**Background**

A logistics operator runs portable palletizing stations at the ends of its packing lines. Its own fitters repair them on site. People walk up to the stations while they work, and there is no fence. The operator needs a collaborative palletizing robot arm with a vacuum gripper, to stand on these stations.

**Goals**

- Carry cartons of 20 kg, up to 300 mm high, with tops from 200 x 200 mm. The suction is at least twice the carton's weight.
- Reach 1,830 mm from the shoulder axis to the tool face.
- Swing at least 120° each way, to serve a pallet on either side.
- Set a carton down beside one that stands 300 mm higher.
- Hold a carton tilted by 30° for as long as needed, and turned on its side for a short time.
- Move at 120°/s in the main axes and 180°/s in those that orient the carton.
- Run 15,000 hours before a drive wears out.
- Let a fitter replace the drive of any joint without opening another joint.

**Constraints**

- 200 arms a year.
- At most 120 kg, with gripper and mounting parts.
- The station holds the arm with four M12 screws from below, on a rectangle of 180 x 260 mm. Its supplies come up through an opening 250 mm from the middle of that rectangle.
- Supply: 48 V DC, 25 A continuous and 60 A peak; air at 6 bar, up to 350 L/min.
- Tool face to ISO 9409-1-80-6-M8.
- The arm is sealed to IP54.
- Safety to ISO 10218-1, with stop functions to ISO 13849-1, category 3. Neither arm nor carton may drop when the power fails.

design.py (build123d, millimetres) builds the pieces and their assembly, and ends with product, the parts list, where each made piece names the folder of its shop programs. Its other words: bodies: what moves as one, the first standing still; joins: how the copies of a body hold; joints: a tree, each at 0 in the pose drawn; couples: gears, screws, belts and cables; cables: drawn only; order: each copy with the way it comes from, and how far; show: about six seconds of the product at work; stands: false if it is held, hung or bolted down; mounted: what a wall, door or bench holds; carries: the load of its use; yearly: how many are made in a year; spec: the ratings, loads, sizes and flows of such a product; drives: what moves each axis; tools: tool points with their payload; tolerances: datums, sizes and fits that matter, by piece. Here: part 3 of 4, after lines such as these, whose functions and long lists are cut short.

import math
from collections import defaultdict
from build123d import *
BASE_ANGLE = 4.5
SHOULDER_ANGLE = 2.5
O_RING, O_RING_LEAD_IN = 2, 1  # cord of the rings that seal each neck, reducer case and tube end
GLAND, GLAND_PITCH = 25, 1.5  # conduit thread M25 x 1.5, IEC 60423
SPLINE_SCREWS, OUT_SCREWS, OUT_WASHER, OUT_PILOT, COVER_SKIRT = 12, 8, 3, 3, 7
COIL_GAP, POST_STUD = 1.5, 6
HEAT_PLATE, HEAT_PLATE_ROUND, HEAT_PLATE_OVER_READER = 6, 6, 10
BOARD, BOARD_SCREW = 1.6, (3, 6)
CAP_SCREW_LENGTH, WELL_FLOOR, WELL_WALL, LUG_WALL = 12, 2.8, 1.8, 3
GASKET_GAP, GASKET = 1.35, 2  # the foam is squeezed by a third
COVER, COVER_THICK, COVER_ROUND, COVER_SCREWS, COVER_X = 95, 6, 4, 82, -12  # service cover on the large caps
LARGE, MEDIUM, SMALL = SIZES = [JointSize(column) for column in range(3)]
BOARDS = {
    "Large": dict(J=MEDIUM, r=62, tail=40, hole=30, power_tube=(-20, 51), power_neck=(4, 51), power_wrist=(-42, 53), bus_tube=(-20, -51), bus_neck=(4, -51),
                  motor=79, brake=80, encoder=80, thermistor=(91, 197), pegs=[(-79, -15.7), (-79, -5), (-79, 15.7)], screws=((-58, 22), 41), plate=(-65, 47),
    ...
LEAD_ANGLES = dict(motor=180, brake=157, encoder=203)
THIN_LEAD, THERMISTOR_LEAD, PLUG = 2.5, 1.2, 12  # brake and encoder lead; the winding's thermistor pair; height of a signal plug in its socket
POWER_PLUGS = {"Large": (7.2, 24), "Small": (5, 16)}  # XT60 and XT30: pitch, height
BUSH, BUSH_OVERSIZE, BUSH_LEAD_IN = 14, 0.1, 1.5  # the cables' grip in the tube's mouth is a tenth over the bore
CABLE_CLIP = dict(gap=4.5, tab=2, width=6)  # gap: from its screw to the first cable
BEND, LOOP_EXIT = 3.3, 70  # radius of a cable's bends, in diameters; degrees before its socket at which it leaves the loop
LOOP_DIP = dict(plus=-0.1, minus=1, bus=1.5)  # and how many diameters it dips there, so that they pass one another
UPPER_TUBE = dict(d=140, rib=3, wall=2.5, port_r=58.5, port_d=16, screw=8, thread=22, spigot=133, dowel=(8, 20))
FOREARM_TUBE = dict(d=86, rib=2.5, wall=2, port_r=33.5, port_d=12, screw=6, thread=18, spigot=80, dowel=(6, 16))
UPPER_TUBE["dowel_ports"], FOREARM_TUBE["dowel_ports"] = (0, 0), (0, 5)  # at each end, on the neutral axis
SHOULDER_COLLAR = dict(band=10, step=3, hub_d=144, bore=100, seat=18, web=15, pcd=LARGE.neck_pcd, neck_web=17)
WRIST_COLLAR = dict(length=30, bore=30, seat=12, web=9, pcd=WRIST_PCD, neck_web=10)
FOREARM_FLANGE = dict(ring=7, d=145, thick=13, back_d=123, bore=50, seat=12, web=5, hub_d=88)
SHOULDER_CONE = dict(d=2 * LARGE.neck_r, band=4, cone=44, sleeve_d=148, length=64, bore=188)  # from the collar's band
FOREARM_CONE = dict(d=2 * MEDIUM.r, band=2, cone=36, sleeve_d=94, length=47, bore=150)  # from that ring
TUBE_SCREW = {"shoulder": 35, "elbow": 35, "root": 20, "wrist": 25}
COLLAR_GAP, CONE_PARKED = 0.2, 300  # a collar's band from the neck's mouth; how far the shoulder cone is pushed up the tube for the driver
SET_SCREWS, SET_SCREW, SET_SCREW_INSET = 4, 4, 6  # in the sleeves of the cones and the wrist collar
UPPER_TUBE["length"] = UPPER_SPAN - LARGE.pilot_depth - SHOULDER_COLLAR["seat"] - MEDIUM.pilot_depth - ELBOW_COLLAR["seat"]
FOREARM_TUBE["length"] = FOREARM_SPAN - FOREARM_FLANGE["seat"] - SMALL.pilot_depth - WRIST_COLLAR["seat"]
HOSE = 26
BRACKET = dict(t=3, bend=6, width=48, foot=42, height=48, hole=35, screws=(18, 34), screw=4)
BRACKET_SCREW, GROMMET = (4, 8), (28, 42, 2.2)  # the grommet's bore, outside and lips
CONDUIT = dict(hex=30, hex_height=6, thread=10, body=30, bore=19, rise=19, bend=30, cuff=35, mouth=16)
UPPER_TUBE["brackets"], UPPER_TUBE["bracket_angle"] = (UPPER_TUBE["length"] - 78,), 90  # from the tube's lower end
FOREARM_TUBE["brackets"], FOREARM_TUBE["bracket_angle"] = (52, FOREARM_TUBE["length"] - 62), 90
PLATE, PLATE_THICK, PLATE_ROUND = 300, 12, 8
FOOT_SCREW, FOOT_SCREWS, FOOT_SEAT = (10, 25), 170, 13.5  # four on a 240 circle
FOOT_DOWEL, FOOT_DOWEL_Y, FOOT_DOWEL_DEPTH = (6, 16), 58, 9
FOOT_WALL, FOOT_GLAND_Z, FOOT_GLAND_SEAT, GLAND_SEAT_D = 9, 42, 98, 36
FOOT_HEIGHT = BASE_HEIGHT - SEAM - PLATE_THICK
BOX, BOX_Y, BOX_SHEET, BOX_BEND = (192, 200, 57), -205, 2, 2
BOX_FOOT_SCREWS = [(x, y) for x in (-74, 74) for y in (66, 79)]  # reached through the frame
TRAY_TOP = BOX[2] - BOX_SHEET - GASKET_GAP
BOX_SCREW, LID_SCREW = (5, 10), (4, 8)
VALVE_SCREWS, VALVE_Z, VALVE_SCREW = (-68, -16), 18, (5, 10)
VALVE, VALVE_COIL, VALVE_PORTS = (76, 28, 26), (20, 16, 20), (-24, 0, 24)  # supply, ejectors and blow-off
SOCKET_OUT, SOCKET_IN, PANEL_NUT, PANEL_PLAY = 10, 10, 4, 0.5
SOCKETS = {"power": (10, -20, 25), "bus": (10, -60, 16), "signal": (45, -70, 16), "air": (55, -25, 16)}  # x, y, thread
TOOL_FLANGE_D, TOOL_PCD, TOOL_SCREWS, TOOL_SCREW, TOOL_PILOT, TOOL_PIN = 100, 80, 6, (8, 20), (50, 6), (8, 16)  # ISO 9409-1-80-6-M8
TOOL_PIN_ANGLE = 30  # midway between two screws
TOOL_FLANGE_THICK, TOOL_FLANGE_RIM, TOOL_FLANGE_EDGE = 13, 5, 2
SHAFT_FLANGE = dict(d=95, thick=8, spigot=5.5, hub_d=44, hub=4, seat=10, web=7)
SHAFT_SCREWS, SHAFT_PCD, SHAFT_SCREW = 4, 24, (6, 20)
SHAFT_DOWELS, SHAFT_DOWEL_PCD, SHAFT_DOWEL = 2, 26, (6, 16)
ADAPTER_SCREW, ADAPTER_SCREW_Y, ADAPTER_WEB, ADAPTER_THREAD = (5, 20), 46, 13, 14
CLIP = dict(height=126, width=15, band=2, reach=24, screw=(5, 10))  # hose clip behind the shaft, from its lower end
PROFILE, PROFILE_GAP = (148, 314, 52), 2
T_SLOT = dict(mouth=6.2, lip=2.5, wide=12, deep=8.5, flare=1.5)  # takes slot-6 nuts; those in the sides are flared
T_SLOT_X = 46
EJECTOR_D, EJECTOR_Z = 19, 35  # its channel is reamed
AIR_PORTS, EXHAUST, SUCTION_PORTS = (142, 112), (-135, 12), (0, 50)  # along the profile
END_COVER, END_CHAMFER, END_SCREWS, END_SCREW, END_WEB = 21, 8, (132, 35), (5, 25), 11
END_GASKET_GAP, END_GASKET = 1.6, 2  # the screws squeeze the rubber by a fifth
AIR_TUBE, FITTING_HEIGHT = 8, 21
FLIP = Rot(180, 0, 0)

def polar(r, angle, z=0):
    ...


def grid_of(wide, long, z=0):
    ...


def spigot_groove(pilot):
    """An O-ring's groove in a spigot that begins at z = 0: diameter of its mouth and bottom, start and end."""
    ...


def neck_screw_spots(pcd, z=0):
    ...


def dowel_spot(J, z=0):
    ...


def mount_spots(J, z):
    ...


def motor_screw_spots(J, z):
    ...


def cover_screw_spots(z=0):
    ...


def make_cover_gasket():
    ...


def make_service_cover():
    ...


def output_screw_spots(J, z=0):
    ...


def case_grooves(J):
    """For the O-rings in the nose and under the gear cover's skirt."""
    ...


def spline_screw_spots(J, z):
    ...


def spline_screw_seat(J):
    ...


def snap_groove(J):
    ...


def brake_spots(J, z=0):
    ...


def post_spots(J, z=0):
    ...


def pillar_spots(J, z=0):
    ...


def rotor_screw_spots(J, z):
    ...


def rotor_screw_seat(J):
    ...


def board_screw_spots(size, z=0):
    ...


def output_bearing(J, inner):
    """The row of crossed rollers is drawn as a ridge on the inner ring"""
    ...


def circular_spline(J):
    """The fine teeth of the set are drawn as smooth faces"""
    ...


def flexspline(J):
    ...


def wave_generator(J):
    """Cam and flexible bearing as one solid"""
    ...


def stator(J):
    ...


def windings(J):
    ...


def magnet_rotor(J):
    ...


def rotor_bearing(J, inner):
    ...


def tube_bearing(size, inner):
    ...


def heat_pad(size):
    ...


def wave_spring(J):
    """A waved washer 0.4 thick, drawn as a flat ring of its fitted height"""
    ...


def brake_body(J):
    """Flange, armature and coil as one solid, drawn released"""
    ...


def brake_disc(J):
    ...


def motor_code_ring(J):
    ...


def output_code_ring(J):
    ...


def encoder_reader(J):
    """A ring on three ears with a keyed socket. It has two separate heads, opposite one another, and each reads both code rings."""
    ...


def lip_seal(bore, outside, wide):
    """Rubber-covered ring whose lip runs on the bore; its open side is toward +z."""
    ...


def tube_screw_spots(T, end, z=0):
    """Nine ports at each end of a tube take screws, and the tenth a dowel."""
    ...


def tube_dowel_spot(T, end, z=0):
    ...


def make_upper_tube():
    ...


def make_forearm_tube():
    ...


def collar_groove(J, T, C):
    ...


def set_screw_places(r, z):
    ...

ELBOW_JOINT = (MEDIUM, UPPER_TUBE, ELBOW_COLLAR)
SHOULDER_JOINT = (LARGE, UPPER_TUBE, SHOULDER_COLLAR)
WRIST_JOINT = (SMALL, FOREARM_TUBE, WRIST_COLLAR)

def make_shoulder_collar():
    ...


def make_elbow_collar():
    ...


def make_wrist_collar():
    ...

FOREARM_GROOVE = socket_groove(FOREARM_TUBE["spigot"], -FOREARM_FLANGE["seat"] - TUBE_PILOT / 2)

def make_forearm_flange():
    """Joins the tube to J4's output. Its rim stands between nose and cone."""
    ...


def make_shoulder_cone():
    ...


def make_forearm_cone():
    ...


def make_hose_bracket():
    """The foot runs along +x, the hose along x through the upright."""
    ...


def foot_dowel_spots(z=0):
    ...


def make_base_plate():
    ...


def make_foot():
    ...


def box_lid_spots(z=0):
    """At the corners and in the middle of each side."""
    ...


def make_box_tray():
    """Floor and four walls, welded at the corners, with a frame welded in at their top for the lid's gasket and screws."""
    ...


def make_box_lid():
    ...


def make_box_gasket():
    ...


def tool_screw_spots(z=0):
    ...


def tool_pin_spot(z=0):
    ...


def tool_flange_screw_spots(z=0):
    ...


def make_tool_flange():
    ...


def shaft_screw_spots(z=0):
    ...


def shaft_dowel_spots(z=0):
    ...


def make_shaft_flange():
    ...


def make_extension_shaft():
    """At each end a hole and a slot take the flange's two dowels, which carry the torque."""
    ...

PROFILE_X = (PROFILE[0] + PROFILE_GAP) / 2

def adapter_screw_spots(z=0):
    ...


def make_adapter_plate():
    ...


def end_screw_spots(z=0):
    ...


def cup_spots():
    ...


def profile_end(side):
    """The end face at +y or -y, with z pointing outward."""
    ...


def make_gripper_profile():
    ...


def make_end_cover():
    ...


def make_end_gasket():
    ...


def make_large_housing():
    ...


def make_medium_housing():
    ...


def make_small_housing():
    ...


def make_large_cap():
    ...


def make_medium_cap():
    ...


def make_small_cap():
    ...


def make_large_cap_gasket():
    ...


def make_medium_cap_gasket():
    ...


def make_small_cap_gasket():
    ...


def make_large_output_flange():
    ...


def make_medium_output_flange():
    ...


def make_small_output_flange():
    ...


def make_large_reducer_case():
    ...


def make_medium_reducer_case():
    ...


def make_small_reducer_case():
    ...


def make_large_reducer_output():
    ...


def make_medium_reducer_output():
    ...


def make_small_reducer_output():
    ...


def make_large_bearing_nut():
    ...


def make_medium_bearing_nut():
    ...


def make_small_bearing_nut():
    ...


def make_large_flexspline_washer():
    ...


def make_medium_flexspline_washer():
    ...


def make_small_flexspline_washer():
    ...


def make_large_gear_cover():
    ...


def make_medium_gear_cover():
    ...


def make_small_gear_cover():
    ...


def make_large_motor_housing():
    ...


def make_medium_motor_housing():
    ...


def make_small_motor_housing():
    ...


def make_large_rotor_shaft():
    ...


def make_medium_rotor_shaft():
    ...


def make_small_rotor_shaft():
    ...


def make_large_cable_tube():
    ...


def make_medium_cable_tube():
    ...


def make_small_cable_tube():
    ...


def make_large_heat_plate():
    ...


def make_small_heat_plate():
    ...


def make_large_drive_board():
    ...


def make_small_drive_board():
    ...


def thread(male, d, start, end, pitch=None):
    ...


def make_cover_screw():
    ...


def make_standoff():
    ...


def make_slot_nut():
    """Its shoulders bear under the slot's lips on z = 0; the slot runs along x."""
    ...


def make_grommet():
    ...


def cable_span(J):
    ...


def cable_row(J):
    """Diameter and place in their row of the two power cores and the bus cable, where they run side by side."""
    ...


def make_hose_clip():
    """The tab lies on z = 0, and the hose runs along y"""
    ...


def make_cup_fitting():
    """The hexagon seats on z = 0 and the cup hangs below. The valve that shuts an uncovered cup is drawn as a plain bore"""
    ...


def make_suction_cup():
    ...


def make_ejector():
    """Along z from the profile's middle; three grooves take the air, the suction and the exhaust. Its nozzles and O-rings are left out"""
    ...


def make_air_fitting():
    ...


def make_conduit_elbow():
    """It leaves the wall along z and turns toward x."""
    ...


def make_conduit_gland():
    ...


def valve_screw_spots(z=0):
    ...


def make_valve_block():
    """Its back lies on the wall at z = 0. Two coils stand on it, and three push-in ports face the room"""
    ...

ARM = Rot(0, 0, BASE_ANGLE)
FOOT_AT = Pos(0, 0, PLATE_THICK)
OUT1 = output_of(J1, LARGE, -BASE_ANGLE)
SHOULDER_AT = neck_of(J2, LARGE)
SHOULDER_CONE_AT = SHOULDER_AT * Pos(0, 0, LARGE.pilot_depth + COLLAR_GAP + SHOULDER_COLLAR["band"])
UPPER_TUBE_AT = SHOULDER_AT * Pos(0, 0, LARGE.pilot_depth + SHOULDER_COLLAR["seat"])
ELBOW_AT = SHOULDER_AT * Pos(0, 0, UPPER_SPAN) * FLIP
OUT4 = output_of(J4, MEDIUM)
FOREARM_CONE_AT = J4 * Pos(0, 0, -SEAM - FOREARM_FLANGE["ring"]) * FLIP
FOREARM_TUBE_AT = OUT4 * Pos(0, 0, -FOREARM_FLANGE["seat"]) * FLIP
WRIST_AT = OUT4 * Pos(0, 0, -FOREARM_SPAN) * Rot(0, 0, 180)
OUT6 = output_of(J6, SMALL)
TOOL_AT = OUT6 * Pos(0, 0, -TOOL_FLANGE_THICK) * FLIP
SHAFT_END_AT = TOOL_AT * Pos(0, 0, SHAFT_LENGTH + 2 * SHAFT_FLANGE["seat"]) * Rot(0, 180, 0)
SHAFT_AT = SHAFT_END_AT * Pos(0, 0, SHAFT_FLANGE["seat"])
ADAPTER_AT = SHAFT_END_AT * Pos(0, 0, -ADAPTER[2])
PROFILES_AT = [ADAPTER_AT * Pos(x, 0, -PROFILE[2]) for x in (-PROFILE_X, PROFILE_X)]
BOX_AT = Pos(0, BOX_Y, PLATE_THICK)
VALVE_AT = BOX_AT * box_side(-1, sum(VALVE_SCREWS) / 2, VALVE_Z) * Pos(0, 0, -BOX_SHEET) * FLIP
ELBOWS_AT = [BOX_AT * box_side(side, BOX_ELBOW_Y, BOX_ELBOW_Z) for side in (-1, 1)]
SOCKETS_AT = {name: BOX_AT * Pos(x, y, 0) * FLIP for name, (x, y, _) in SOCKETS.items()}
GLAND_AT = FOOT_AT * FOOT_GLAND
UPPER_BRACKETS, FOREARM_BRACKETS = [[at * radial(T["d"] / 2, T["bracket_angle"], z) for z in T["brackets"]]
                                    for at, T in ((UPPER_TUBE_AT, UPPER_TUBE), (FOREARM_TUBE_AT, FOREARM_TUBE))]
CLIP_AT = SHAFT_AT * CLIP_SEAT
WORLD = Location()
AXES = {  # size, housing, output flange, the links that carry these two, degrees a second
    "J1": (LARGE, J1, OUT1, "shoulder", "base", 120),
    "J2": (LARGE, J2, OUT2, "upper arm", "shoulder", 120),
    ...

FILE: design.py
TUBE_CABLES = {"J1": LARGE, "J2": LARGE, "J3": MEDIUM, "J4": SMALL, "J5": SMALL}  # their size; they lie untwisted at each joint's zero
LINKS = ["base", "shoulder", "upper arm", "elbow", "forearm", "wrist", "tool"]
TRAVEL = {"J1": (175, BASE_ANGLE), "J2": (175, SHOULDER_ANGLE), "J3": (160, 90 - SHOULDER_ANGLE), "J4": (175, 0), "J5": (175, 90),
          "J6": (175, 0)}  # each way from zero, and the angle as drawn

PLACES, BODIES = defaultdict(list), {link: [] for link in LINKS}
BOUGHT, TUBES, HOUSINGS, JOINS, ORDER, JOINTS, COUPLES, DRIVES = {}, {}, {}, [], [], [], [], []
RUBBER = {"material": "rubber NBR", "finish": "black rubber"}


def point(frame, spot=(0, 0, 0)):
    return [round(v, 3) for v in (frame * Pos(*spot)).position]


def way(frame, heading=(0, 0, 1)):
    return [round(v, 6) for v in ((frame * Pos(*heading)).position - frame.position).normalized()]


def move(frame, by):
    return [round(v, 3) for v in (frame * Pos(*by)).position - frame.position]


def put(name, body, *places):
    """Sets copies of a piece on a body, and gives their names."""
    copies = [f"{name}-{len(PLACES[name]) + k}" for k in range(1, len(places) + 1)]
    PLACES[name] += places
    BODIES.setdefault(body, []).extend(copies)
    return copies


def join(copies, to, how):
    JOINS.extend([copy, to[0], how] for copy in copies)


def step(copies, frame=None, side=1, travel=60):
    """A step of the assembly: the copies come along the frame's z, from that side."""
    return {"put": copies, "from": way(frame, (0, 0, side)), "travel": travel} if frame is not None else {"put": copies}


def group(name, *steps):
    ORDER.append({"group": name, "steps": list(steps)})
    return ["@" + name]


def screws(size, body, frame, spots, side=1, kind="Screw", travel=None):
    """Screws whose heads lie on that side of the frame, as one step."""
    name = f"{kind} M{size[0]}x{size[1]}"
    BOUGHT[name] = {"bought": f"{'ISO4762' if kind == 'Screw' else 'ISO7380'} M{size[0]}x{size[1]}"}
    if (kind, size) in (("Button screw", VALVE_SCREW), ("Screw", TOOL_SCREW), ("Screw", END_SCREW)):
        BOUGHT[name]["finish"] = "zinc steel"
    turn = WORLD if side > 0 else FLIP
    return step(put(name, body, *[frame * Pos(*spot) * turn for spot in spots]), frame, side, travel or size[1] + 10)


def dowels(size, body, frame, spots, pressed_in, side):
    """Dowels that stand half out of a face."""
    name = f"Dowel {size[0]}x{size[1]}"
    BOUGHT[name] = {"bought": f"ISO2338 {size[0]}x{size[1]}"}
    copies = put(name, body, *[frame * Pos(*spot) * Pos(0, 0, -size[1] / 2) for spot in spots])
    join(copies, pressed_in, "press")
    return step(copies, frame, side, size[1])


def posts(kind, metal, m, across_flats, length, body, frame, spots):
    name, density = f"{kind} M{m}x{length}", {"brass": 0.0085, "aluminium": 0.0027}[metal]
    BOUGHT[name] = {"bought": f"{metal} hexagon spacer M{m}, {across_flats} across flats, {length} long, with a {POST_STUD} mm stud", "material": metal,
                    "finish": metal, "grams": round(0.866 * across_flats ** 2 * length * density, 1),
                    "threads": [thread(True, m, (0, 0, 0), (0, 0, -POST_STUD)), thread(False, m, (0, 0, length), (0, 0, length - POST_STUD - 1))]}
    return step(put(name, body, *[frame * Pos(*spot) for spot in spots]), frame, 1, 20)


def o_ring_in(groove, body, frame, side, travel=15):
    mouth, bottom, start, end = groove
    size = f"{bottom if bottom < mouth else bottom - 2 * O_RING:.0f}x{O_RING}"
    BOUGHT[f"O-ring {size}"] = {"bought": f"ORING {size}"}
    return step(put(f"O-ring {size}", body, frame * Pos(0, 0, (start + end) / 2)), frame, side, travel)


def set_screws(body, frame, T, outside, end):
    length = int((outside - T["d"]) / 2)
    name = f"Set screw M{SET_SCREW}x{length}"
    BOUGHT[name] = {"bought": f"ISO4026 M{SET_SCREW}x{length}"}
    return [step(put(name, body, frame * place), frame * place, 1, 15) for place in set_screw_places(T["d"] / 2 + length, end - SET_SCREW_INSET)]


def neck_screws(J, body, face, spots, web, travel=None):
    """From the far side of a flange or collar, into the tapped web that its face bears on."""
    return screws((J.neck_m, web + J.web - 1), body, face * Pos(0, 0, web), spots, travel=travel)


def cable_words(J):
    return "two cables of {} and one of {} mm".format(*J.leads)


def build_drive(axis, spots=None):
    """The steps that screw a joint's output flange to the link it turns, and build the drive on that flange. Every screw is driven along the axis."""
    J, at, out, body, output_body, speed = AXES[axis]
    rotor, geared, tall = f"{axis} rotor", out * Pos(0, 0, J.reach_out), J.tube_end - J.tube_start + 10

    def part(name, on=body, place=at):
        return put(f"{J.name} {name}", on, place)

    def ball_bearing(size, z):
        inner, outer = [put(f"{size} bearing {ring} ring", on, at * Pos(0, 0, z)) for ring, on in (("inner", rotor), ("outer", body))]
        join(inner, shaft, "press")
        return inner + outer

    flange = part("output flange", output_body, out)
    tube, hub, cup, second_code = [part(name, output_body, geared) for name in ("cable tube", "reducer output", "flexspline", "output code ring")]
    race = part("output bearing inner ring", output_body, geared * Pos(0, 0, J.race_start)) + part("output bearing outer ring", body, at * Pos(0, 0, J.race_start))
    generator, shaft, magnets, disc, code = [part(name, rotor) for name in ("wave generator", "rotor shaft", "magnet rotor", "brake disc", "motor code ring")]
    case, nut, cover, sleeve, stack = [part(name) for name in ("reducer case", "bearing nut", "gear cover", "motor housing", "stator")]
    seal, ring = part("nose seal", body, at * Pos(0, 0, J.nut_start)), put(f"Snap ring {J.journal[1]}", body, at * Pos(0, 0, snap_groove(J)[2]))
    inner_seal = put(f"Tube seal {J.tube[0]}", rotor, at * Pos(0, 0, J.shaft_start) * FLIP)
    TUBES[axis] = tube
    # The code rings and the tube's bearing are set with a weak retainer, so that a puller takes them off.
    for copies, to, how in ((stack, sleeve, "glue"), (magnets, shaft, "glue"), (code, shaft, "glue"), (second_code, tube, "glue"), (tube, flange, "glue"),
                            (seal, nut, "press"), (inner_seal, generator, "press")):
        join(copies, to, how)

    lined = group(f"{axis} output", step(flange), step(tube, out), dowels(J.dowel, output_body, out, [dowel_spot(J)], flange, -1),
                  o_ring_in(spigot_groove(J.pilot), output_body, out, -1), fit_bush(axis))
    bearing = group(f"{axis} case", step(case), *[o_ring_in(groove, body, at, 1, J.spline_start + 10) for groove in case_grooves(J)], step(hub, at, -1),
                    step(race, at, -1), step(nut, at, -1), step(seal, at, -1))
    cam = group(f"{axis} cam", step(generator), step(inner_seal, at, 1, 20))
    front, rear = ball_bearing(J.front_bearing, J.front_z), ball_bearing(J.name, J.bearing_z)
    # The rear bearing is pressed on while the bare shaft stands on the anvil, so that no force goes through the front bearing or the gear.
    spindle = group(f"{axis} rotor shaft", step(shaft), step(magnets, at, 1, tall), step(rear, at, 1, tall))
    lid = group(f"{axis} gear cover", step(cover), step(front, at, 1, 20), step(ring, at, 1, 20), step(spindle, at),
                step(cam, at, -1), screws(J.in_screw, rotor, at, rotor_screw_spots(J, rotor_screw_seat(J)), -1))
    motor = group(f"{axis} motor", step(sleeve), step(stack + part("windings"), at, -1))
    steps = [
        step(lined, out), neck_screws(J, output_body, out, spots or neck_screw_spots(J.neck_pcd), J.flange_web), step(bearing, at, 1, tall),
        step(cup, at, 1, tall), step(part("flexspline washer", output_body, geared * Pos(0, 0, J.washer_z)), at, 1, tall),
        screws(J.out_screw, output_body, geared, output_screw_spots(J, J.washer_z + OUT_WASHER), travel=J.out_screw[1] + J.cup + J.spline[1]),
        step(part("circular spline"), at, 1, tall), step(lid, at, 1, tall), screws(J.spline_screw, body, at, spline_screw_spots(J, spline_screw_seat(J))),
        step(part("wave spring"), at, 1, tall), step(motor, at, 1, tall),
        screws(J.motor_screw, body, at, motor_screw_spots(J, J.seat)), step(part("brake") + disc, at, 1, tall),
        screws(J.brake_screw, body, at, brake_spots(J, J.rear + J.brake[1])), step(code, at),
        posts("Post", "brass", 3, 5.5, round(J.reader - J.rear), body, at, post_spots(J, J.rear)),
        posts("Pillar", "aluminium", *J.pillar, round(J.plate_z - J.rear), body, at, pillar_spots(J, J.rear)), step(part("encoder reader"), at),
        screws(BOARD_SCREW, body, at, post_spots(J, J.reader + BOARD)), step(second_code, at)]

    parent, child = sorted((body, output_body), key=LINKS.index)
    heading = way(at, (0, 0, -1 if axis == "J5" else 1))  # J2, J3 and J5 turn the same way
    each_way, drawn = TRAVEL[axis]
    JOINTS.append({"name": axis, "type": "hinge", "on": parent, "moves": child, "at": point(at), "axis": heading,
                   "range": [-each_way - drawn, each_way - drawn]})
    JOINTS.append({"name": rotor, "type": "hinge", "on": body, "moves": rotor, "at": point(at), "axis": heading})
    COUPLES.append({"follows": rotor, "drive": axis, "ratio": J.ratio if body == child else -J.ratio, "between": generator + cup, "unit": True})
    DRIVES.append({"joint": axis, "by": stack + magnets, "rated": J.joint_torque[0], "peak": J.joint_torque[1], "speed": speed, "brake": True})
    return steps


def cable_loop(axis):
    """The loop of a joint's cables under its cap: x of its middle, its radius, and the angle and height at which it ends in the clip."""
    J, size = AXES[axis][0], TUBE_CABLES[axis]
    (middle, post_length, _, turns), (x, y, _) = BOARDS[J.board]["loop"], board_screw_spots(J.board)[0]
    return (middle, math.hypot(x - middle, y) - CABLE_CLIP["gap"] - cable_span(size) / 2, math.degrees(math.atan2(y, x - middle)) + 360 * turns,
            J.board_z + BOARD + post_length + CABLE_CLIP["tab"] / 2)


def fit_board(axis):
    """Where cables come through the tube, the board has a grommet, and a post with their clip in place of its first screw."""
    J, at, _, body, *_ = AXES[axis]
    hole, top = BOARDS[J.board]["hole"], J.board_z + BOARD
    board, spots = put(f"{J.board} drive board", body, at * Pos(0, 0, J.board_z)), board_screw_spots(J.board, top)
    ORDER.append(step(board, at, 1, J.top))
    if axis in TUBE_CABLES:
        size, post_length, (middle, radius, angle, height) = TUBE_CABLES[axis], BOARDS[J.board]["loop"][1], cable_loop(axis)
        name = f"Cable clip {math.ceil(cable_span(size))}"
        BOUGHT[f"Board grommet {hole}"] = {"bought": f"slit rubber grommet for a {hole} mm hole, {hole} x {0.8 * hole:.0f}, {BOARD} mm panel", **RUBBER,
                                           "grams": round(hole ** 2 / 450, 1)}
        BOUGHT[name] = {"bought": f"cable clip M3, with a slit insert for {cable_words(size)}", "material": "PA6", "finish": "black plastic", "grams": 0.6}
        ring = put(f"Board grommet {hole}", body, at * Pos(0, 0, top))
        join(ring, board, "snap")
        clip = at * Pos(middle, 0, 0) * Plane(polar(radius, angle, height), x_dir=(0, 0, 1), z_dir=polar(1, angle + 90)).location
        ORDER.extend([step(ring, at, 1, J.top), posts("Post", "brass", 3, 5.5, post_length, body, at, spots[:1]), step(put(name, body, clip), at, 1, J.top)])
        spots[0] = (*spots[0][:2], top + post_length + CABLE_CLIP["tab"])
    ORDER.append(screws(BOARD_SCREW, body, at, spots))


def fit_bush(axis):
    """Seals the tube's mouth and grips the cables; J6's tube is empty and has a blind plug."""
    J, _, out, _, output_body, _ = AXES[axis]
    bore, size = J.tube[1], TUBE_CABLES.get(axis)
    name, bought = f"Tube plug {bore}", f"blind sealing insert {bore} x {BUSH}, nbr"
    if size:
        name, bought = f"Cable bush {bore}x{math.ceil(cable_span(size))}", f"slit sealing insert {bore} x {BUSH}, nbr, for {cable_words(size)}"
    BOUGHT[name] = {"bought": bought, **RUBBER, "grams": round(bore ** 2 / 85, 1)}
    bush = put(name, output_body, out * Pos(0, 0, -J.tube_out))
    join(bush, TUBES[axis], "press")
    return step(bush, out, -1)


def fit_heat_plate(axis):
    """The plate finds its place on the tube's end before it is screwed down."""
    J, at, out, body, output_body, _ = AXES[axis]
    under, size = at * Pos(0, 0, J.plate_z), J.board
    plate, standoffs = put(f"{size} heat plate", body, under), put("Standoff", body, *[under * Pos(*spot) for spot in board_screw_spots(size)])
    outer = put(f"{size} tube bearing outer ring", body, at * Pos(0, 0, J.tube_bearing_z))
    inner = put(f"{size} tube bearing inner ring", output_body, at * Pos(0, 0, J.tube_bearing_z))
    pad = put(f"{size} heat pad", body, under * Pos(BOARDS[size]["pad"][0], 0, HEAT_PLATE))
    for copies, to, how in ((standoffs + outer, plate, "press"), (inner, TUBES[axis], "glue"), (pad, plate, "glue")):
        join(copies, to, how)
    fitted = group(f"{axis} heat plate", step(plate), step(standoffs, at, -1, 20), step(inner + outer, at, 1, 20), step(pad, at, 1, 20))
    ORDER.extend([step(fitted, at, 1, J.top), screws(J.pillar_screw, body, under, pillar_spots(J, HEAT_PLATE), kind="Button screw")])


def housing_copy(axis):
    J, at, _, body, *_ = AXES[axis]
    HOUSINGS[axis] = put(f"{J.name} housing", body, at)
    return HOUSINGS[axis]

def close_joint(axis, link):
    """The next link is plugged on, so that the drive slides in at the nose. It is screwed to the shelf from behind; board and cap follow."""
    J, at, _, body, output_body, _ = AXES[axis]
    ORDER.extend([step(link, at, 1 if LINKS.index(body) > LINKS.index(output_body) else -1, J.tube_end + 30),
                  screws(J.mount_screw, body, at, mount_spots(J, J.seat + J.shelf), travel=J.rim_high - J.seat + J.mount_screw[1])])
    fit_heat_plate(axis)
    fit_board(axis)
    cover, gasket = put(f"{J.name} cap", body, at), put(f"{J.name} cap gasket", body, at * J.rim().location)
    join(gasket, HOUSINGS[axis], "glue")
    ORDER.extend([step(gasket, at, 1, J.top), step(cover, at, 1, J.top),
                  screws((J.cap_m, CAP_SCREW_LENGTH), body, at, [(x, y, z + WELL_FLOOR) for x, y, z in J.lugs], travel=J.top - J.rim_low + 20)])
    if J is LARGE:
        foam = put("Cover gasket", body, at * Pos(COVER_X, 0, J.top - GASKET_GAP))
        join(foam, cover, "glue")
        ORDER.extend([step(foam, at), step(put("Service cover", body, at * Pos(COVER_X, 0, J.top)), at),
                      step(put("Cover screw", body, *[at * Pos(*spot) for spot in cover_screw_spots(J.top + COVER_THICK)]), at, 1, 20)])


def fit_collar(name, axis, tube, at, J, T, C, screw):
    """The steps that screw a collar to its tube, and a housing to the collar. The last is that of the neck's screws."""
    body, seat = AXES[axis][3], J.pilot_depth + C["seat"]
    collar_copy = put(name, body, at)
    sealed = group(name.lower(), step(collar_copy), dowels(J.dowel, body, at, [dowel_spot(J)], collar_copy, -1),
                   o_ring_in(spigot_groove(J.pilot), body, at, -1), o_ring_in(collar_groove(J, T, C), body, at, 1, 40))
    return [dowels(T["dowel"], body, at, [tube_dowel_spot(T, 0, seat)], tube, -1), step(sealed, at, -1),
            screws((T["screw"], screw), body, at, tube_screw_spots(T, 0, seat - C["web"]), -1), step(housing_copy(axis), at, -1),
            neck_screws(J, body, at, neck_screw_spots(C["pcd"]), C["neck_web"], None if C is SHOULDER_COLLAR else T["length"] + 2 * seat)]


def fit_cone(name, body, at, T, C):
    """The step that slides a cone on, and those of its set screws."""
    return step(put(name, body, at), at, -1, C["length"] + 10), set_screws(body, at, T, C["sleeve_d"], C["length"])


def upper_arm():
    """A long driver reaches the elbow's screws through the tube, while its lower end is open. The shoulder's lie outside the tube, under the cone."""
    tube = put("Upper tube", "upper arm", UPPER_TUBE_AT)
    elbow = fit_collar("Elbow collar", "J3", tube, ELBOW_AT, *ELBOW_JOINT, TUBE_SCREW["elbow"])
    slid_on, fixed = fit_cone("Shoulder cone", "upper arm", SHOULDER_CONE_AT, UPPER_TUBE, SHOULDER_CONE)
    shoulder = fit_collar("Shoulder collar", "J2", tube, SHOULDER_AT, *SHOULDER_JOINT, TUBE_SCREW["shoulder"])
    shoulder[-1]["aside"] = {slid_on["put"][0]: move(SHOULDER_AT, (0, 0, CONE_PARKED))}
    return group("upper arm", step(tube), *elbow, slid_on, *shoulder, *fixed)


def forearm():
    """The wrist's screws are reached through the tube as well, before its flange goes on."""
    F, T, tube = FOREARM_FLANGE, FOREARM_TUBE, put("Forearm tube", "forearm", FOREARM_TUBE_AT)
    wrist = fit_collar("Wrist collar", "J5", tube, WRIST_AT, *WRIST_JOINT, TUBE_SCREW["wrist"])
    slid_on, fixed = fit_cone("Forearm cone", "forearm", FOREARM_CONE_AT, T, FOREARM_CONE)
    flange = group("forearm flange", step(put("Forearm flange", "forearm", OUT4)), o_ring_in(FOREARM_GROOVE, "forearm", OUT4, -1))
    return group("forearm", step(tube), *wrist, *set_screws("forearm", WRIST_AT, T, 2 * SMALL.neck_r, SMALL.pilot_depth + WRIST_COLLAR["length"]), slid_on,
                 dowels(T["dowel"], "forearm", OUT4, [tube_dowel_spot(T, 0, -F["seat"])], tube, 1), step(flange, OUT4),
                 screws((T["screw"], TUBE_SCREW["root"]), "forearm", OUT4, tube_screw_spots(T, 0, F["web"] - F["seat"])), *fixed, *build_drive("J4"))


def fit_bracket(body, at):
    bracket, eye = put("Hose bracket", body, at), at * Pos(BRACKET["t"], 0, BRACKET["height"]) * Rot(0, 90, 0)
    ring = put("Grommet", body, eye)
    join(ring, bracket, "snap")
    return [step(bracket, at, 1, 20), screws(BRACKET_SCREW, body, at, [(x, 0, BRACKET["t"]) for x in BRACKET["screws"]], kind="Button screw"),
            step(ring, eye, 1, 12)]


def fit_arm():
    """Each link is built on the bench with the drive that stands on it, and the links are plugged together from the foot outward."""
    ORDER.extend(build_drive("J1"))
    close_joint("J1", group("shoulder", step(housing_copy("J1")), *build_drive("J2")))
    close_joint("J2", upper_arm())
    close_joint("J3", group("elbow", step(housing_copy("J4")), *build_drive("J3")))
    close_joint("J4", forearm())
    close_joint("J5", group("wrist", step(housing_copy("J6")), *build_drive("J5")))
    flange = put("Tool flange", "tool", OUT6)
    pin = dowels(TOOL_PIN, "tool", OUT6, [tool_pin_spot(-TOOL_FLANGE_THICK)], flange, -1)
    close_joint("J6", group("tool flange", step(flange), pin, *build_drive("J6", tool_flange_screw_spots())))
    for body, brackets in (("upper arm", UPPER_BRACKETS), ("forearm", FOREARM_BRACKETS)):
        for at in brackets:
            ORDER.extend(fit_bracket(body, at))


def fit_base():
    tray, inside = put("Box tray", "base", BOX_AT), Pos(0, 0, -BOX_SHEET) * FLIP
    valve_way = [move(VALVE_AT, (0, 0, 20)), move(VALVE_AT, (0, 100, 20))]  # from its wall out from under the frame, and up through the opening
    seal = put("Box gasket", "base", BOX_AT * Pos(0, 0, TRAY_TOP))
    join(seal, tray, "glue")
    steps = [step(tray), {"put": put("Valve block", "base", VALVE_AT), "path": valve_way},
             screws(VALVE_SCREW, "base", VALVE_AT, valve_screw_spots(-BOX_SHEET), -1, "Button screw")]
    through = [("Conduit elbow", at, GLAND) for at in ELBOWS_AT]
    through += [(f"{name.capitalize()} socket", SOCKETS_AT[name], d) for name, (_, _, d) in SOCKETS.items()]
    for name, at, d in through:
        steps += [step(put(name, "base", at), at, 1, 20), step(put(f"Panel nut M{d}", "base", at * inside), at, -1, 20)]
    box, plate = group("box", *steps), put("Base plate", "base", WORLD)
    ORDER.extend([step(plate), dowels(FOOT_DOWEL, "base", FOOT_AT, foot_dowel_spots(), plate, 1), step(put("Foot", "base", FOOT_AT), WORLD),
                  screws(FOOT_SCREW, "base", FOOT_AT, grid_of(FOOT_SCREWS, FOOT_SCREWS, FOOT_SEAT), travel=FOOT_HEIGHT + 20),
                  step(put("Conduit gland", "base", GLAND_AT), GLAND_AT), step(box, WORLD, 1, FOOT_HEIGHT + 20),
                  screws(BOX_SCREW, "base", BOX_AT, [(x, y, BOX_SHEET) for x, y in BOX_FOOT_SCREWS], travel=FOOT_HEIGHT + 20),
                  step(seal, WORLD, 1, FOOT_HEIGHT),
                  step(put("Box lid", "base", BOX_AT * Pos(0, 0, BOX[2] - BOX_SHEET)), WORLD, 1, FOOT_HEIGHT),
                  screws(LID_SCREW, "base", BOX_AT, box_lid_spots(BOX[2]), kind="Button screw")])


def fit_profile(at, number):
    """One half of the gripper, with its ejector, slot nuts, covers and cups."""
    rear = at * profile_end(1)
    nuts = [at * Pos(x, y, PROFILE[2] - T_SLOT["lip"]) * Rot(0, 0, 90) for x, y, _ in grid_of(2 * T_SLOT_X, 2 * ADAPTER_SCREW_Y)]
    steps = [step(put("Gripper profile", "tool", at)),
             step(put("Ejector", "tool", at * Pos(0, 0, EJECTOR_Z) * Rot(-90, 0, 0)), rear, 1, PROFILE[1] + 10),
             step(put("Slot nut", "tool", *nuts[2:]), rear, 1, PROFILE[1]), step(put("Slot nut", "tool", *nuts[:2]), rear, 1, PROFILE[1])]
    for end in (rear, at * profile_end(-1)):
        cover = end * Pos(0, 0, END_GASKET_GAP)
        steps += [step(put("End gasket", "tool", end), end, 1, 10), step(put("End cover", "tool", cover), end, 1, 30),
                  screws(END_SCREW, "tool", cover, end_screw_spots(END_WEB))]
    spots = [at * Pos(*spot) for spot in cup_spots()]
    steps += [step(put("Air fitting", "tool", *[at * Pos(0, y, PROFILE[2]) for y in AIR_PORTS]), at, 1, 20),
              step(put("Cup fitting", "tool", *spots), at, -1, 20), step(put("Suction cup", "tool", *spots), at, -1, 20)]
    return group(f"gripper half {number}", *steps)


def fit_tool():
    F = SHAFT_FLANGE
    upper, lower = put("Shaft flange", "tool", TOOL_AT), put("Shaft flange", "tool", SHAFT_END_AT)
    shaft = put("Extension shaft", "tool", SHAFT_AT)
    steps = [step(shaft)]
    for end, copy, at in (("upper", upper, TOOL_AT), ("lower", lower, SHAFT_END_AT)):
        pinned = group(f"{end} shaft flange", step(copy), dowels(SHAFT_DOWEL, "tool", at, shaft_dowel_spots(F["seat"]), copy, 1))
        steps += [step(pinned, at, -1), screws(SHAFT_SCREW, "tool", at, shaft_screw_spots(F["seat"] - F["web"]), -1)]
    extension = group("extension", *steps, step(put("Hose clip", "tool", CLIP_AT), CLIP_AT),
                      screws(CLIP["screw"], "tool", CLIP_AT, [(0, 0, CLIP["band"])], kind="Button screw"))

    def flange_screws(at):
        """They are brought in from the side, between the two flanges."""
        copies = screws(TOOL_SCREW, "tool", at, tool_screw_spots(F["thick"]))["put"]
        return [{"put": [copy], "path": [move(at, (0, 0, TOOL_SCREW[1] + 10)), move(at, (6 * x, 6 * y, 0))]} for copy, (x, y, _) in zip(copies, tool_screw_spots())]

    halves = [fit_profile(at, number) for number, at in enumerate(PROFILES_AT, 1)]
    adapter = put("Adapter plate", "tool", ADAPTER_AT)
    pin = dowels(TOOL_PIN, "tool", SHAFT_END_AT, [polar(TOOL_PCD / 2, -TOOL_PIN_ANGLE)], adapter, 1)
    gripper = group("gripper", step(adapter), pin, *[step(half, ADAPTER_AT, -1) for half in halves],
                    screws(ADAPTER_SCREW, "tool", ADAPTER_AT, adapter_screw_spots(ADAPTER_WEB)), step(extension, ADAPTER_AT), *flange_screws(SHAFT_END_AT))
    ORDER.extend([step(gripper, TOOL_AT), *flange_screws(TOOL_AT)])


fit_base()
fit_arm()
fit_tool()


# ================================================================ cables and hoses
UPWARD, DOWNWARD = (0, 0, 1), (0, 0, -1)
# The conduit lies under the circle that J2 sweeps, and its loop rises only outside that.
CONDUIT_WAY = [(-146, -25, 52), (-146, 110, 72), (-124, 240, 78), (-82, 385, 92), (-35, 495, 128), (68, 550, 148), (162, 485, 126), (145, 365, 86), (30, 240, 58)]
CONDUIT_SLEEVE, CONDUIT_TIE = 33, (36, 5)  # over the conduit's first stretch; diameter and width of the tie at each end of it
HOSE_UNDER_J2 = [(214, -12, 36), (298, 74, 64), (306, 130, 130)]  # this list and the next three in the frame of J1's turn
HOSE_UP = [(270, 150, 270), (257, 135, 500), (257, 112, 750)]
HOSE_OVER_ELBOW = [(235, 68, 1180), (185, 42, 1380), (148, 110, 1500), (115, 215, 1548), (85, 290, 1490), (62, 235, 1400), (55, 10, 1285)]
HOSE_OVER_WRIST = [(85, -860, 1262), (210, -930, 1285), (370, -945, 1278), (492, -965, 1225), (504, -956, 1120), (424, -912, 1028)]
HOSE_END = 30  # past the clip
BOX_ARCH = 26  # the supply cables in the box cross over its air tubes


def via(body, frame, spot, heading):
    return [body, point(frame, spot), way(frame, heading)]


def backward(points):
    return [[body, spot, heading and [-v for v in heading]] for body, spot, heading in reversed(points)]


def loose(body, frame, spots):
    return [[body, point(frame, spot), None] for spot in spots]


def cable(d, finish, *points):
    """Where a point has no direction, it takes that of its neighbours."""
    points = [list(entry) for entry in points]
    for before, entry, after in zip(points, points[1:], points[2:]):
        entry[2] = entry[2] or way(WORLD, (Vector(entry[1]) - Vector(before[1])).normalized() + (Vector(after[1]) - Vector(entry[1])).normalized())
    return {"d": d, "finish": finish, "through": points}


def from_socket(axis, pin, plug, over, bend):
    """Up out of a plug on the drive board, across in two bends, and down again over that spot."""
    J, at, _, body, *_ = AXES[axis]
    top = J.board_z + BOARD
    start, end = Vector(*pin[:2], top + plug), Vector(*over[:2], top + plug)
    heading, up = (end - start).normalized(), Vector(UPWARD)
    crown = [start + (heading + up) * bend, end + (up - heading) * bend]
    if (end - start).length < 2.5 * bend:
        crown = [(start + end + up * (end - start).length) / 2]
    return [via(body, at, (*pin[:2], top), UPWARD), via(body, at, start, UPWARD), *[via(body, at, spot, heading) for spot in crown], via(body, at, end, DOWNWARD)]


def chain_pin(J, size, kind, side):
    """Where a cable of the chain leaves a board for its tube or its neck, and the height of its plug."""
    B = BOARDS[J.board]
    if kind == "bus":
        return B[f"bus_{side}"], PLUG
    wrist = size.board != J.board and side == "tube"
    (x, y), (pitch, height) = B["power_wrist" if wrist else f"power_{side}"], POWER_PLUGS["Small" if wrist else J.board]
    return (x + pitch / 2 if (kind == "plus") == (side == "neck") else x - pitch / 2, y), height


def to_neck(axis, size, kind):
    """From the board, down past its edge and out through the neck."""
    J, at, _, body, *_ = AXES[axis]
    (d, aside), (pin, plug), (x, y) = cable_row(size)[kind], chain_pin(J, size, kind, "neck"), J.neck_way
    beside = Vector(x, {"plus": y + d, "minus": y - d, "bus": -y}[kind], J.board_z - 18)
    mouth, riser = J.neck_floor - J.tube_out, J.neck_riser
    low = Vector(riser, aside, J.neck_z + mouth - riser)
    return [*from_socket(axis, pin, plug, tuple(beside), BEND * d), via(body, at, beside, DOWNWARD), via(body, at, low, DOWNWARD),
            via(body, at, (mouth, aside, J.neck_z), (1, 0, 0))]


def through_tube(axis, size, kind):
    """From the output's bush up the tube, once round under the cap or more to the clip, and on to the socket; given from the socket."""
    J, at, out, body, output_body, _ = AXES[axis]
    (d, aside), (pin, plug), (middle, radius, end, height) = cable_row(size)[kind], chain_pin(J, size, kind, "tube"), cable_loop(axis)
    fall, bend, top = BOARDS[J.board]["loop"][2], BEND * size.leads[1], J.board_z + BOARD
    lead_in = (radius ** 2 - (bend + middle) ** 2) / (2 * radius)  # radius of the arc that leads into the loop
    start, socket_angle = math.degrees(math.atan2(-lead_in, -bend - middle)) % 360, math.degrees(math.atan2(pin[1], pin[0] - middle))
    last = end + (socket_angle - end) % 360

    def level(angle):
        return height + fall * (end - angle) / 360 * (1 if angle < end else 0.6)

    def on_arc(x, y, r, angle, z):
        return via(body, at * Pos(x, y, 0), polar(r - aside, angle, z), polar(1, angle + 90))

    def angles(first, final):
        count = math.ceil((final - first) / 60)
        return [first + (final - first) * k / count for k in range(1, count + 1)]

    mouth = out * Pos(0, 0, -J.tube_out)
    x, y, z = point(at.inverse() * mouth, (0, -1, BUSH))
    twist = math.degrees(math.atan2(x, -y))
    points = [via(output_body, mouth, (0, -aside, BUSH), UPWARD),
              *loose(body, at, [polar(aside, twist * share - 90, top + (z - top) * share) for share in (2 / 3, 1 / 3)]),
              via(body, at, (0, -aside, top), UPWARD), via(body, at, (0, -aside, level(start) - bend), UPWARD),
              *[on_arc(-bend, -lead_in, lead_in, angle, level(start)) for angle in (90, *angles(90, start))],
              *[on_arc(middle, 0, radius, angle, level(angle)) for angle in (*angles(start, end), *angles(end, last - LOOP_EXIT))]]
    over = Vector(*pin, max(top + plug + BEND * d, level(last) - LOOP_DIP[kind] * d))
    heading = (over - Vector(middle, 0, 0) - Vector(polar(radius - aside, last - 0.6 * LOOP_EXIT, over.Z))).normalized()
    return backward([*points, via(body, at, over - heading * BEND * d, heading), *[via(body, at, (*pin, z), DOWNWARD) for z in (over.Z - BEND * d, top)]])


def through_elbow(at, aside):
    C = CONDUIT
    return [via("base", at, (0, aside, -C["thread"]), UPWARD), via("base", at, (0, aside, C["rise"]), UPWARD),
            via("base", at, (C["bend"], aside, C["rise"] + C["bend"]), (1, 0, 0)),
            via("base", at, (C["bend"] + C["mouth"], aside, C["rise"] + C["bend"]), (1, 0, 0))]


def from_box_socket(name, toward, bend, aside=0):
    """From a socket in the box's floor, up and over toward a point."""
    start = Vector(point(SOCKETS_AT[name], (0, 0, -SOCKET_IN)))
    heading = Vector(toward[0] - start.X, toward[1] - start.Y, 0).normalized()
    start += heading.cross(Vector(UPWARD)) * aside
    return [via("base", WORLD, start, UPWARD), via("base", WORLD, start + (heading + Vector(UPWARD)) * bend, heading)]


def supply_run(kind):
    """From the box through the conduit into the foot, up to J1's bush."""
    d, aside = cable_row(LARGE)[kind]
    elbow, mouth = through_elbow(ELBOWS_AT[0], aside), CONDUIT["hex_height"] + CONDUIT["mouth"] + 4
    low, pole = PLATE_THICK + FOOT_GLAND_Z - aside, {"plus": d, "minus": -d, "bus": 0}[kind]
    return [*from_box_socket("power" if pole else kind, elbow[0][1], BOX_ARCH + (0 if pole else 2 * d), pole), *elbow, *loose("base", Pos(0, 0, -aside), CONDUIT_WAY),
            via("base", GLAND_AT, (-aside, 0, mouth), DOWNWARD), via("base", WORLD, (0, 50 - aside, low), (0, -1, 0)),
            via("base", WORLD, (0, -aside, low + 50), UPWARD), via("base", OUT1, (0, -aside, -LARGE.tube_out), UPWARD)]


def chain_cables():
    """Two power cores and a bus cable from each board to the next; they change sides in the arm's tubes"""
    stretches = [(LARGE, None, (through_tube, "J1")), (LARGE, (to_neck, "J1"), (through_tube, "J2")), (MEDIUM, (to_neck, "J2"), (to_neck, "J3")),
                 (MEDIUM, (through_tube, "J3"), (to_neck, "J4")), (SMALL, (through_tube, "J4"), (to_neck, "J5")),
                 (SMALL, (through_tube, "J5"), (to_neck, "J6"))]
    links = {"J3": ("upper arm", UPPER_TUBE_AT, UPPER_TUBE), "J5": ("forearm", FOREARM_TUBE_AT, FOREARM_TUBE)}
    for size, start, (end, end_axis) in stretches:
        for kind, (d, aside) in cable_row(size).items():
            first, between = start[0](start[1], size, kind) if start else supply_run(kind), []
            if end_axis in links:
                body, at, T = links[end_axis]
                between = [via(body, at, (2 * aside, 0, T["length"] / 2), UPWARD)]
            finish = {"plus": "orange rubber", "minus": "blue rubber", "bus": "green rubber"}[kind]
            yield cable(d, finish, *first, *between, *backward(end(end_axis, size, kind)))


def board_edge(B, angle, d):
    """The radius at which a lead of that diameter clears the board's rear edge."""
    across, along, _ = polar(B["tail"], angle + 90)
    return abs(along) + math.sqrt((B["r"] + d / 2 + 2) ** 2 - across ** 2)


def to_motor(axis, d, riser, hole, bend):
    """Down from the board's level, inward over the motor housing, and through its hole to the windings."""
    J, at, _, body, *_ = AXES[axis]
    riser, hole, up = Vector(*riser[:2], J.rear + bend), Vector(*hole[:2], J.rear + bend), Vector(UPWARD)
    inward = (hole - riser).normalized()
    return [via(body, at, riser + up * BEND * d, DOWNWARD), via(body, at, riser + inward * BEND * d, inward), via(body, at, hole - inward * bend, inward),
            *[via(body, at, (hole.X, hole.Y, z), DOWNWARD) for z in (J.rear, J.coil_end)]]


def joint_leads(axis):
    """Six motor wires and the leads of thermistor, brake and encoder pass round the board's edge to their sockets"""
    J, at, _, body, *_ = AXES[axis]
    B, d = BOARDS[J.board], J.motor_wire
    pitch, rows, plug = B["motor_plug"]
    near = max(board_edge(B, LEAD_ANGLES["motor"], d), B["motor"] + rows / 2 + 2 * BEND * d)
    for side, riser, bend in ((1, near, (BEND + 1) * d), (-1, near + 1.5 * d, BEND * d)):  # the inner row arches over the outer one, and runs under it
        for k, finish in enumerate(("brown rubber", "black rubber", "grey rubber"), -1):
            yield cable(d, finish, *from_socket(axis, (-B["motor"] - side * rows / 2, k * pitch), plug, (-riser, k * pitch), riser),
                        *to_motor(axis, d, (-riser, k * d), (side * d / 2 - J.lead_r, k * d), bend))
    (r, angle), thin = B["thermistor"], THERMISTOR_LEAD
    riser = polar(max(board_edge(B, angle, thin), r + 2 * BEND * thin), angle)
    yield cable(thin, "white rubber", *from_socket(axis, polar(r, angle), PLUG, riser, B["r"]),
                *to_motor(axis, thin, riser, (-J.lead_r - d - thin / 2, 0), BEND * thin))
    for kind, r, z, finish in (("brake", J.brake[0] / 2, J.rear + J.brake[1] - 6, "red rubber"),
                               ("encoder", J.code_d / 2 + 8.5, J.reader + BOARD + 2.5, "grey rubber")):
        angle, d, bend = LEAD_ANGLES[kind], THIN_LEAD, 3.8 * THIN_LEAD
        riser, inward = board_edge(B, angle, d), polar(-1, angle)
        yield cable(d, finish, *from_socket(axis, polar(B[kind], angle), PLUG, polar(riser, angle), bend), via(body, at, polar(riser, angle, z + bend), DOWNWARD),
                    via(body, at, polar(riser - bend, angle, z), inward), via(body, at, polar(r, angle, z), inward))


def box_leads():
    """Air and current to the valves, and their two tubes into the hose"""
    ports = [via("base", VALVE_AT, (x, 0, VALVE[2] + 5), UPWARD) for x in VALVE_PORTS]
    yield cable(AIR_TUBE, BLUE_TUBE, *from_box_socket("air", ports[0][1], 3.4 * AIR_TUBE), *backward(ports[:1]))
    for port, x, aside in zip(ports[1:], VALVE_PORTS[1:], (-AIR_TUBE / 2 - 0.2, AIR_TUBE / 2 + 0.2)):
        yield cable(AIR_TUBE, BLUE_TUBE, port, *through_elbow(ELBOWS_AT[1], aside))
        coil = via("base", VALVE_AT, (x, VALVE[1] / 2 + VALVE_COIL[1] / 2, 3 + VALVE_COIL[2]), DOWNWARD)
        yield cable(THIN_LEAD + 1, "grey rubber", *from_box_socket("signal", coil[1], BOX_ARCH / 2), coil)


def outer_hoses():
    """The hose slides in its grommets and draws on its loops as the arm moves.

    Its two tubes are drawn only at its ends, without the two Y-pieces in its mouth that split them for the gripper's halves, and the sealant that closes it
    """
    gland = via("base", GLAND_AT, (0, 0, CONDUIT["hex_height"] + 8), DOWNWARD)
    left, right = [through_elbow(at, 0)[-1] for at in ELBOWS_AT]
    conduit = cable(HOSE, HOSE_FINISH, left, *loose("base", WORLD, CONDUIT_WAY), via("base", GLAND_AT, (0, 0, 30), DOWNWARD), gland)
    yield conduit
    yield dict(conduit, d=CONDUIT_SLEEVE, through=conduit["through"][:3])
    for (body, spot, heading), inward in zip(conduit["through"][:3:2], (1, -1)):
        ends = [Vector(spot) + Vector(heading) * inward * along for along in (1, 1 + CONDUIT_TIE[1])][::inward]
        yield cable(CONDUIT_TIE[0], "#3a3d42 plastic", *[via(body, WORLD, end, heading) for end in ends])

    def eyes(body, brackets):
        return [via(body, at, (x, 0, BRACKET["height"]), (1, 0, 0)) for at in brackets for x in (-10, 12)]

    def clip(y, x=0, z=0):
        return via("tool", CLIP_AT, (x - CLIP["reach"], y, z + HOSE / 2 + CLIP["band"]), (0, -1, 0))

    yield cable(HOSE, HOSE_FINISH, right, *loose("shoulder", ARM, HOSE_UNDER_J2), *loose("upper arm", ARM, HOSE_UP), *eyes("upper arm", UPPER_BRACKETS),
                *loose("upper arm", ARM, HOSE_OVER_ELBOW[:2]), *loose("elbow", ARM, HOSE_OVER_ELBOW[2:]), *eyes("forearm", FOREARM_BRACKETS),
                *loose("forearm", ARM, HOSE_OVER_WRIST[:2]), *loose("wrist", ARM, HOSE_OVER_WRIST[2:]), clip(HOSE_END), clip(-HOSE_END))
    corners = iter(grid_of(AIR_TUBE + 0.4, AIR_TUBE + 0.4))
    for at, reach in zip(PROFILES_AT, (0, 1)):
        for y in AIR_PORTS:
            x, z, _ = next(corners)
            turn = [via("tool", ADAPTER_AT, (-PROFILE_X - 5 + z, 78, 108 + x), (0, 1, 0))]
            if reach:
                turn += [via("tool", ADAPTER_AT, (-25, y, 100), (1, 0, 0)), via("tool", at, (-40, y, PROFILE[2] + 90), (1, 0, -0.2))]
            yield cable(AIR_TUBE, BLUE_TUBE, clip(-HOSE_END, x, z), *turn, via("tool", at, (0, y, PROFILE[2] + 55), DOWNWARD),
                        via("tool", at, (0, y, PROFILE[2] + 4), DOWNWARD))


HOSE_FINISH, BLUE_TUBE = "#222426 rubber", "#1f6fd6 plastic"
CABLES = [*chain_cables(), *[lead for axis in AXES for lead in joint_leads(axis)], *box_leads(), *outer_hoses()]


def placed(name, piece):
    return [place * piece for place in PLACES[name]]


if __name__ == "__main__":
    assembly = Compound(children=[
        *placed("Box tray", make_box_tray()),  # Box tray
        *placed("Base plate", make_base_plate()),  # Base plate
        *placed("Foot", make_foot()),  # Foot
        *placed("Box lid", make_box_lid()),  # Box lid
        *placed("Box gasket", make_box_gasket()),  # Box gasket
        *placed("Large output flange", make_large_output_flange()),  # Large output flange
        *placed("Large cable tube", make_large_cable_tube()),  # Large cable tube
        *placed("Large reducer output", make_large_reducer_output()),  # Large reducer output
        *placed("Large rotor shaft", make_large_rotor_shaft()),  # Large rotor shaft
        *placed("Large reducer case", make_large_reducer_case()),  # Large reducer case
        *placed("Large bearing nut", make_large_bearing_nut()),  # Large bearing nut
        *placed("Large gear cover", make_large_gear_cover()),  # Large gear cover
        *placed("Large motor housing", make_large_motor_housing()),  # Large motor housing
        *placed("Large flexspline washer", make_large_flexspline_washer()),  # Large flexspline washer
        *placed("Large housing", make_large_housing()),  # Large housing
        *placed("Large heat plate", make_large_heat_plate()),  # Large heat plate
        *placed("Large drive board", make_large_drive_board()),  # Large drive board
        *placed("Large cap", make_large_cap()),  # Large cap
        *placed("Large cap gasket", make_large_cap_gasket()),  # Large cap gasket
        *placed("Cover gasket", make_cover_gasket()),  # Cover gasket
        *placed("Service cover", make_service_cover()),  # Service cover
        *placed("Upper tube", make_upper_tube()),  # Upper tube
        *placed("Elbow collar", make_elbow_collar()),  # Elbow collar
        *placed("Medium housing", make_medium_housing()),  # Medium housing
        *placed("Shoulder cone", make_shoulder_cone()),  # Shoulder cone
        *placed("Shoulder collar", make_shoulder_collar()),  # Shoulder collar
        *placed("Medium output flange", make_medium_output_flange()),  # Medium output flange
        *placed("Medium cable tube", make_medium_cable_tube()),  # Medium cable tube
        *placed("Medium reducer output", make_medium_reducer_output()),  # Medium reducer output
        *placed("Medium rotor shaft", make_medium_rotor_shaft()),  # Medium rotor shaft
        *placed("Medium reducer case", make_medium_reducer_case()),  # Medium reducer case
        *placed("Medium bearing nut", make_medium_bearing_nut()),  # Medium bearing nut
        *placed("Medium gear cover", make_medium_gear_cover()),  # Medium gear cover
        *placed("Medium motor housing", make_medium_motor_housing()),  # Medium motor housing
        *placed("Medium flexspline washer", make_medium_flexspline_washer()),  # Medium flexspline washer
        *placed("Medium cap", make_medium_cap()),  # Medium cap
        *placed("Medium cap gasket", make_medium_cap_gasket()),  # Medium cap gasket
        *placed("Forearm tube", make_forearm_tube()),  # Forearm tube
        *placed("Wrist collar", make_wrist_collar()),  # Wrist collar
        *placed("Small housing", make_small_housing()),  # Small housing
        *placed("Forearm cone", make_forearm_cone()),  # Forearm cone
        *placed("Forearm flange", make_forearm_flange()),  # Forearm flange
        *placed("Small output flange", make_small_output_flange()),  # Small output flange
        *placed("Small cable tube", make_small_cable_tube()),  # Small cable tube
        *placed("Small reducer output", make_small_reducer_output()),  # Small reducer output
        *placed("Small rotor shaft", make_small_rotor_shaft()),  # Small rotor shaft
        *placed("Small reducer case", make_small_reducer_case()),  # Small reducer case
        *placed("Small bearing nut", make_small_bearing_nut()),  # Small bearing nut
        *placed("Small gear cover", make_small_gear_cover()),  # Small gear cover
        *placed("Small motor housing", make_small_motor_housing()),  # Small motor housing
        *placed("Small flexspline washer", make_small_flexspline_washer()),  # Small flexspline washer
        *placed("Small heat plate", make_small_heat_plate()),  # Small heat plate
        *placed("Small drive board", make_small_drive_board()),  # Small drive board
        *placed("Small cap", make_small_cap()),  # Small cap
        *placed("Small cap gasket", make_small_cap_gasket()),  # Small cap gasket
        *placed("Tool flange", make_tool_flange()),  # Tool flange
        *placed("Hose bracket", make_hose_bracket()),  # Hose bracket
        *placed("Shaft flange", make_shaft_flange()),  # Shaft flange
        *placed("Extension shaft", make_extension_shaft()),  # Extension shaft
        *placed("Gripper profile", make_gripper_profile()),  # Gripper profile
        *placed("End gasket", make_end_gasket()),  # End gasket
        *placed("End cover", make_end_cover()),  # End cover
        *placed("Adapter plate", make_adapter_plate()),  # Adapter plate
        *placed("Valve block", make_valve_block()),  # Valve block
        *placed("Conduit elbow", make_conduit_elbow()),  # Conduit elbow
        *placed("Conduit gland", make_conduit_gland()),  # Conduit gland
        *placed("Standoff", make_standoff()),  # Standoff
        *placed("Cover screw", make_cover_screw()),  # Cover screw
        *placed("Grommet", make_grommet()),  # Grommet
        *placed("Hose clip", make_hose_clip()),  # Hose clip
        *placed("Ejector", make_ejector()),  # Ejector
        *placed("Slot nut", make_slot_nut()),  # Slot nut
        *placed("Air fitting", make_air_fitting()),  # Air fitting
        *placed("Cup fitting", make_cup_fitting()),  # Cup fitting
        *placed("Suction cup", make_suction_cup()),  # Suction cup
        *placed("Large flexspline", flexspline(LARGE)),  # Large flexspline
        *placed("Large output code ring", output_code_ring(LARGE)),  # Large output code ring
        *placed("Large output bearing inner ring", output_bearing(LARGE, inner=True)),  # Large output bearing inner ring
        *placed("Large output bearing outer ring", output_bearing(LARGE, inner=False)),  # Large output bearing outer ring
        *placed("Large wave generator", wave_generator(LARGE)),  # Large wave generator
        *placed("Large magnet rotor", magnet_rotor(LARGE)),  # Large magnet rotor
        *placed("Large brake disc", brake_disc(LARGE)),  # Large brake disc

        *placed("Large motor code ring", motor_code_ring(LARGE)),  # Large motor code ring
        *placed("Large stator", stator(LARGE)),  # Large stator
        *placed("Large nose seal", lip_seal(*LARGE.seal)),  # Large nose seal
        *placed("Large bearing inner ring", rotor_bearing(LARGE, inner=True)),  # Large bearing inner ring
        *placed("Large bearing outer ring", rotor_bearing(LARGE, inner=False)),  # Large bearing outer ring
        *placed("Large windings", windings(LARGE)),  # Large windings
        *placed("Large circular spline", circular_spline(LARGE)),  # Large circular spline
        *placed("Large wave spring", wave_spring(LARGE)),  # Large wave spring
        *placed("Large brake", brake_body(LARGE)),  # Large brake
        *placed("Large encoder reader", encoder_reader(LARGE)),  # Large encoder reader
        *placed("Large tube bearing outer ring", tube_bearing("Large", inner=False)),  # Large tube bearing outer ring
        *placed("Large tube bearing inner ring", tube_bearing("Large", inner=True)),  # Large tube bearing inner ring
        *placed("Large heat pad", heat_pad("Large")),  # Large heat pad
        *placed("Medium flexspline", flexspline(MEDIUM)),  # Medium flexspline
        *placed("Medium output code ring", output_code_ring(MEDIUM)),  # Medium output code ring
        *placed("Medium output bearing inner ring", output_bearing(MEDIUM, inner=True)),  # Medium output bearing inner ring
        *placed("Medium output bearing outer ring", output_bearing(MEDIUM, inner=False)),  # Medium output bearing outer ring
        *placed("Medium wave generator", wave_generator(MEDIUM)),  # Medium wave generator
        *placed("Medium magnet rotor", magnet_rotor(MEDIUM)),  # Medium magnet rotor
        *placed("Medium brake disc", brake_disc(MEDIUM)),  # Medium brake disc
        *placed("Medium motor code ring", motor_code_ring(MEDIUM)),  # Medium motor code ring
        *placed("Medium stator", stator(MEDIUM)),  # Medium stator
        *placed("Medium nose seal", lip_seal(*MEDIUM.seal)),  # Medium nose seal
        *placed("Medium windings", windings(MEDIUM)),  # Medium windings
        *placed("Medium circular spline", circular_spline(MEDIUM)),  # Medium circular spline
        *placed("Medium bearing inner ring", rotor_bearing(MEDIUM, inner=True)),  # Medium bearing inner ring
        *placed("Medium bearing outer ring", rotor_bearing(MEDIUM, inner=False)),  # Medium bearing outer ring
        *placed("Medium wave spring", wave_spring(MEDIUM)),  # Medium wave spring
        *placed("Medium brake", brake_body(MEDIUM)),  # Medium brake
        *placed("Medium encoder reader", encoder_reader(MEDIUM)),  # Medium encoder reader
        *placed("Small flexspline", flexspline(SMALL)),  # Small flexspline
        *placed("Small output code ring", output_code_ring(SMALL)),  # Small output code ring
        *placed("Small output bearing inner ring", output_bearing(SMALL, inner=True)),  # Small output bearing inner ring
        *placed("Small output bearing outer ring", output_bearing(SMALL, inner=False)),  # Small output bearing outer ring
        *placed("Small wave generator", wave_generator(SMALL)),  # Small wave generator
        *placed("Small magnet rotor", magnet_rotor(SMALL)),  # Small magnet rotor
        *placed("Small brake disc", brake_disc(SMALL)),  # Small brake disc
        *placed("Small motor code ring", motor_code_ring(SMALL)),  # Small motor code ring
        *placed("Small stator", stator(SMALL)),  # Small stator
        *placed("Small nose seal", lip_seal(*SMALL.seal)),  # Small nose seal
        *placed("Small windings", windings(SMALL)),  # Small windings
        *placed("Small circular spline", circular_spline(SMALL)),  # Small circular spline
        *placed("Small bearing inner ring", rotor_bearing(SMALL, inner=True)),  # Small bearing inner ring
        *placed("Small bearing outer ring", rotor_bearing(SMALL, inner=False)),  # Small bearing outer ring
        *placed("Small wave spring", wave_spring(SMALL)),  # Small wave spring
        *placed("Small brake", brake_body(SMALL)),  # Small brake
        *placed("Small encoder reader", encoder_reader(SMALL)),  # Small encoder reader
        *placed("Small tube bearing outer ring", tube_bearing("Small", inner=False)),  # Small tube bearing outer ring
        *placed("Small tube bearing inner ring", tube_bearing("Small", inner=True)),  # Small tube bearing inner ring
        *placed("Small heat pad", heat_pad("Small")),  # Small heat pad
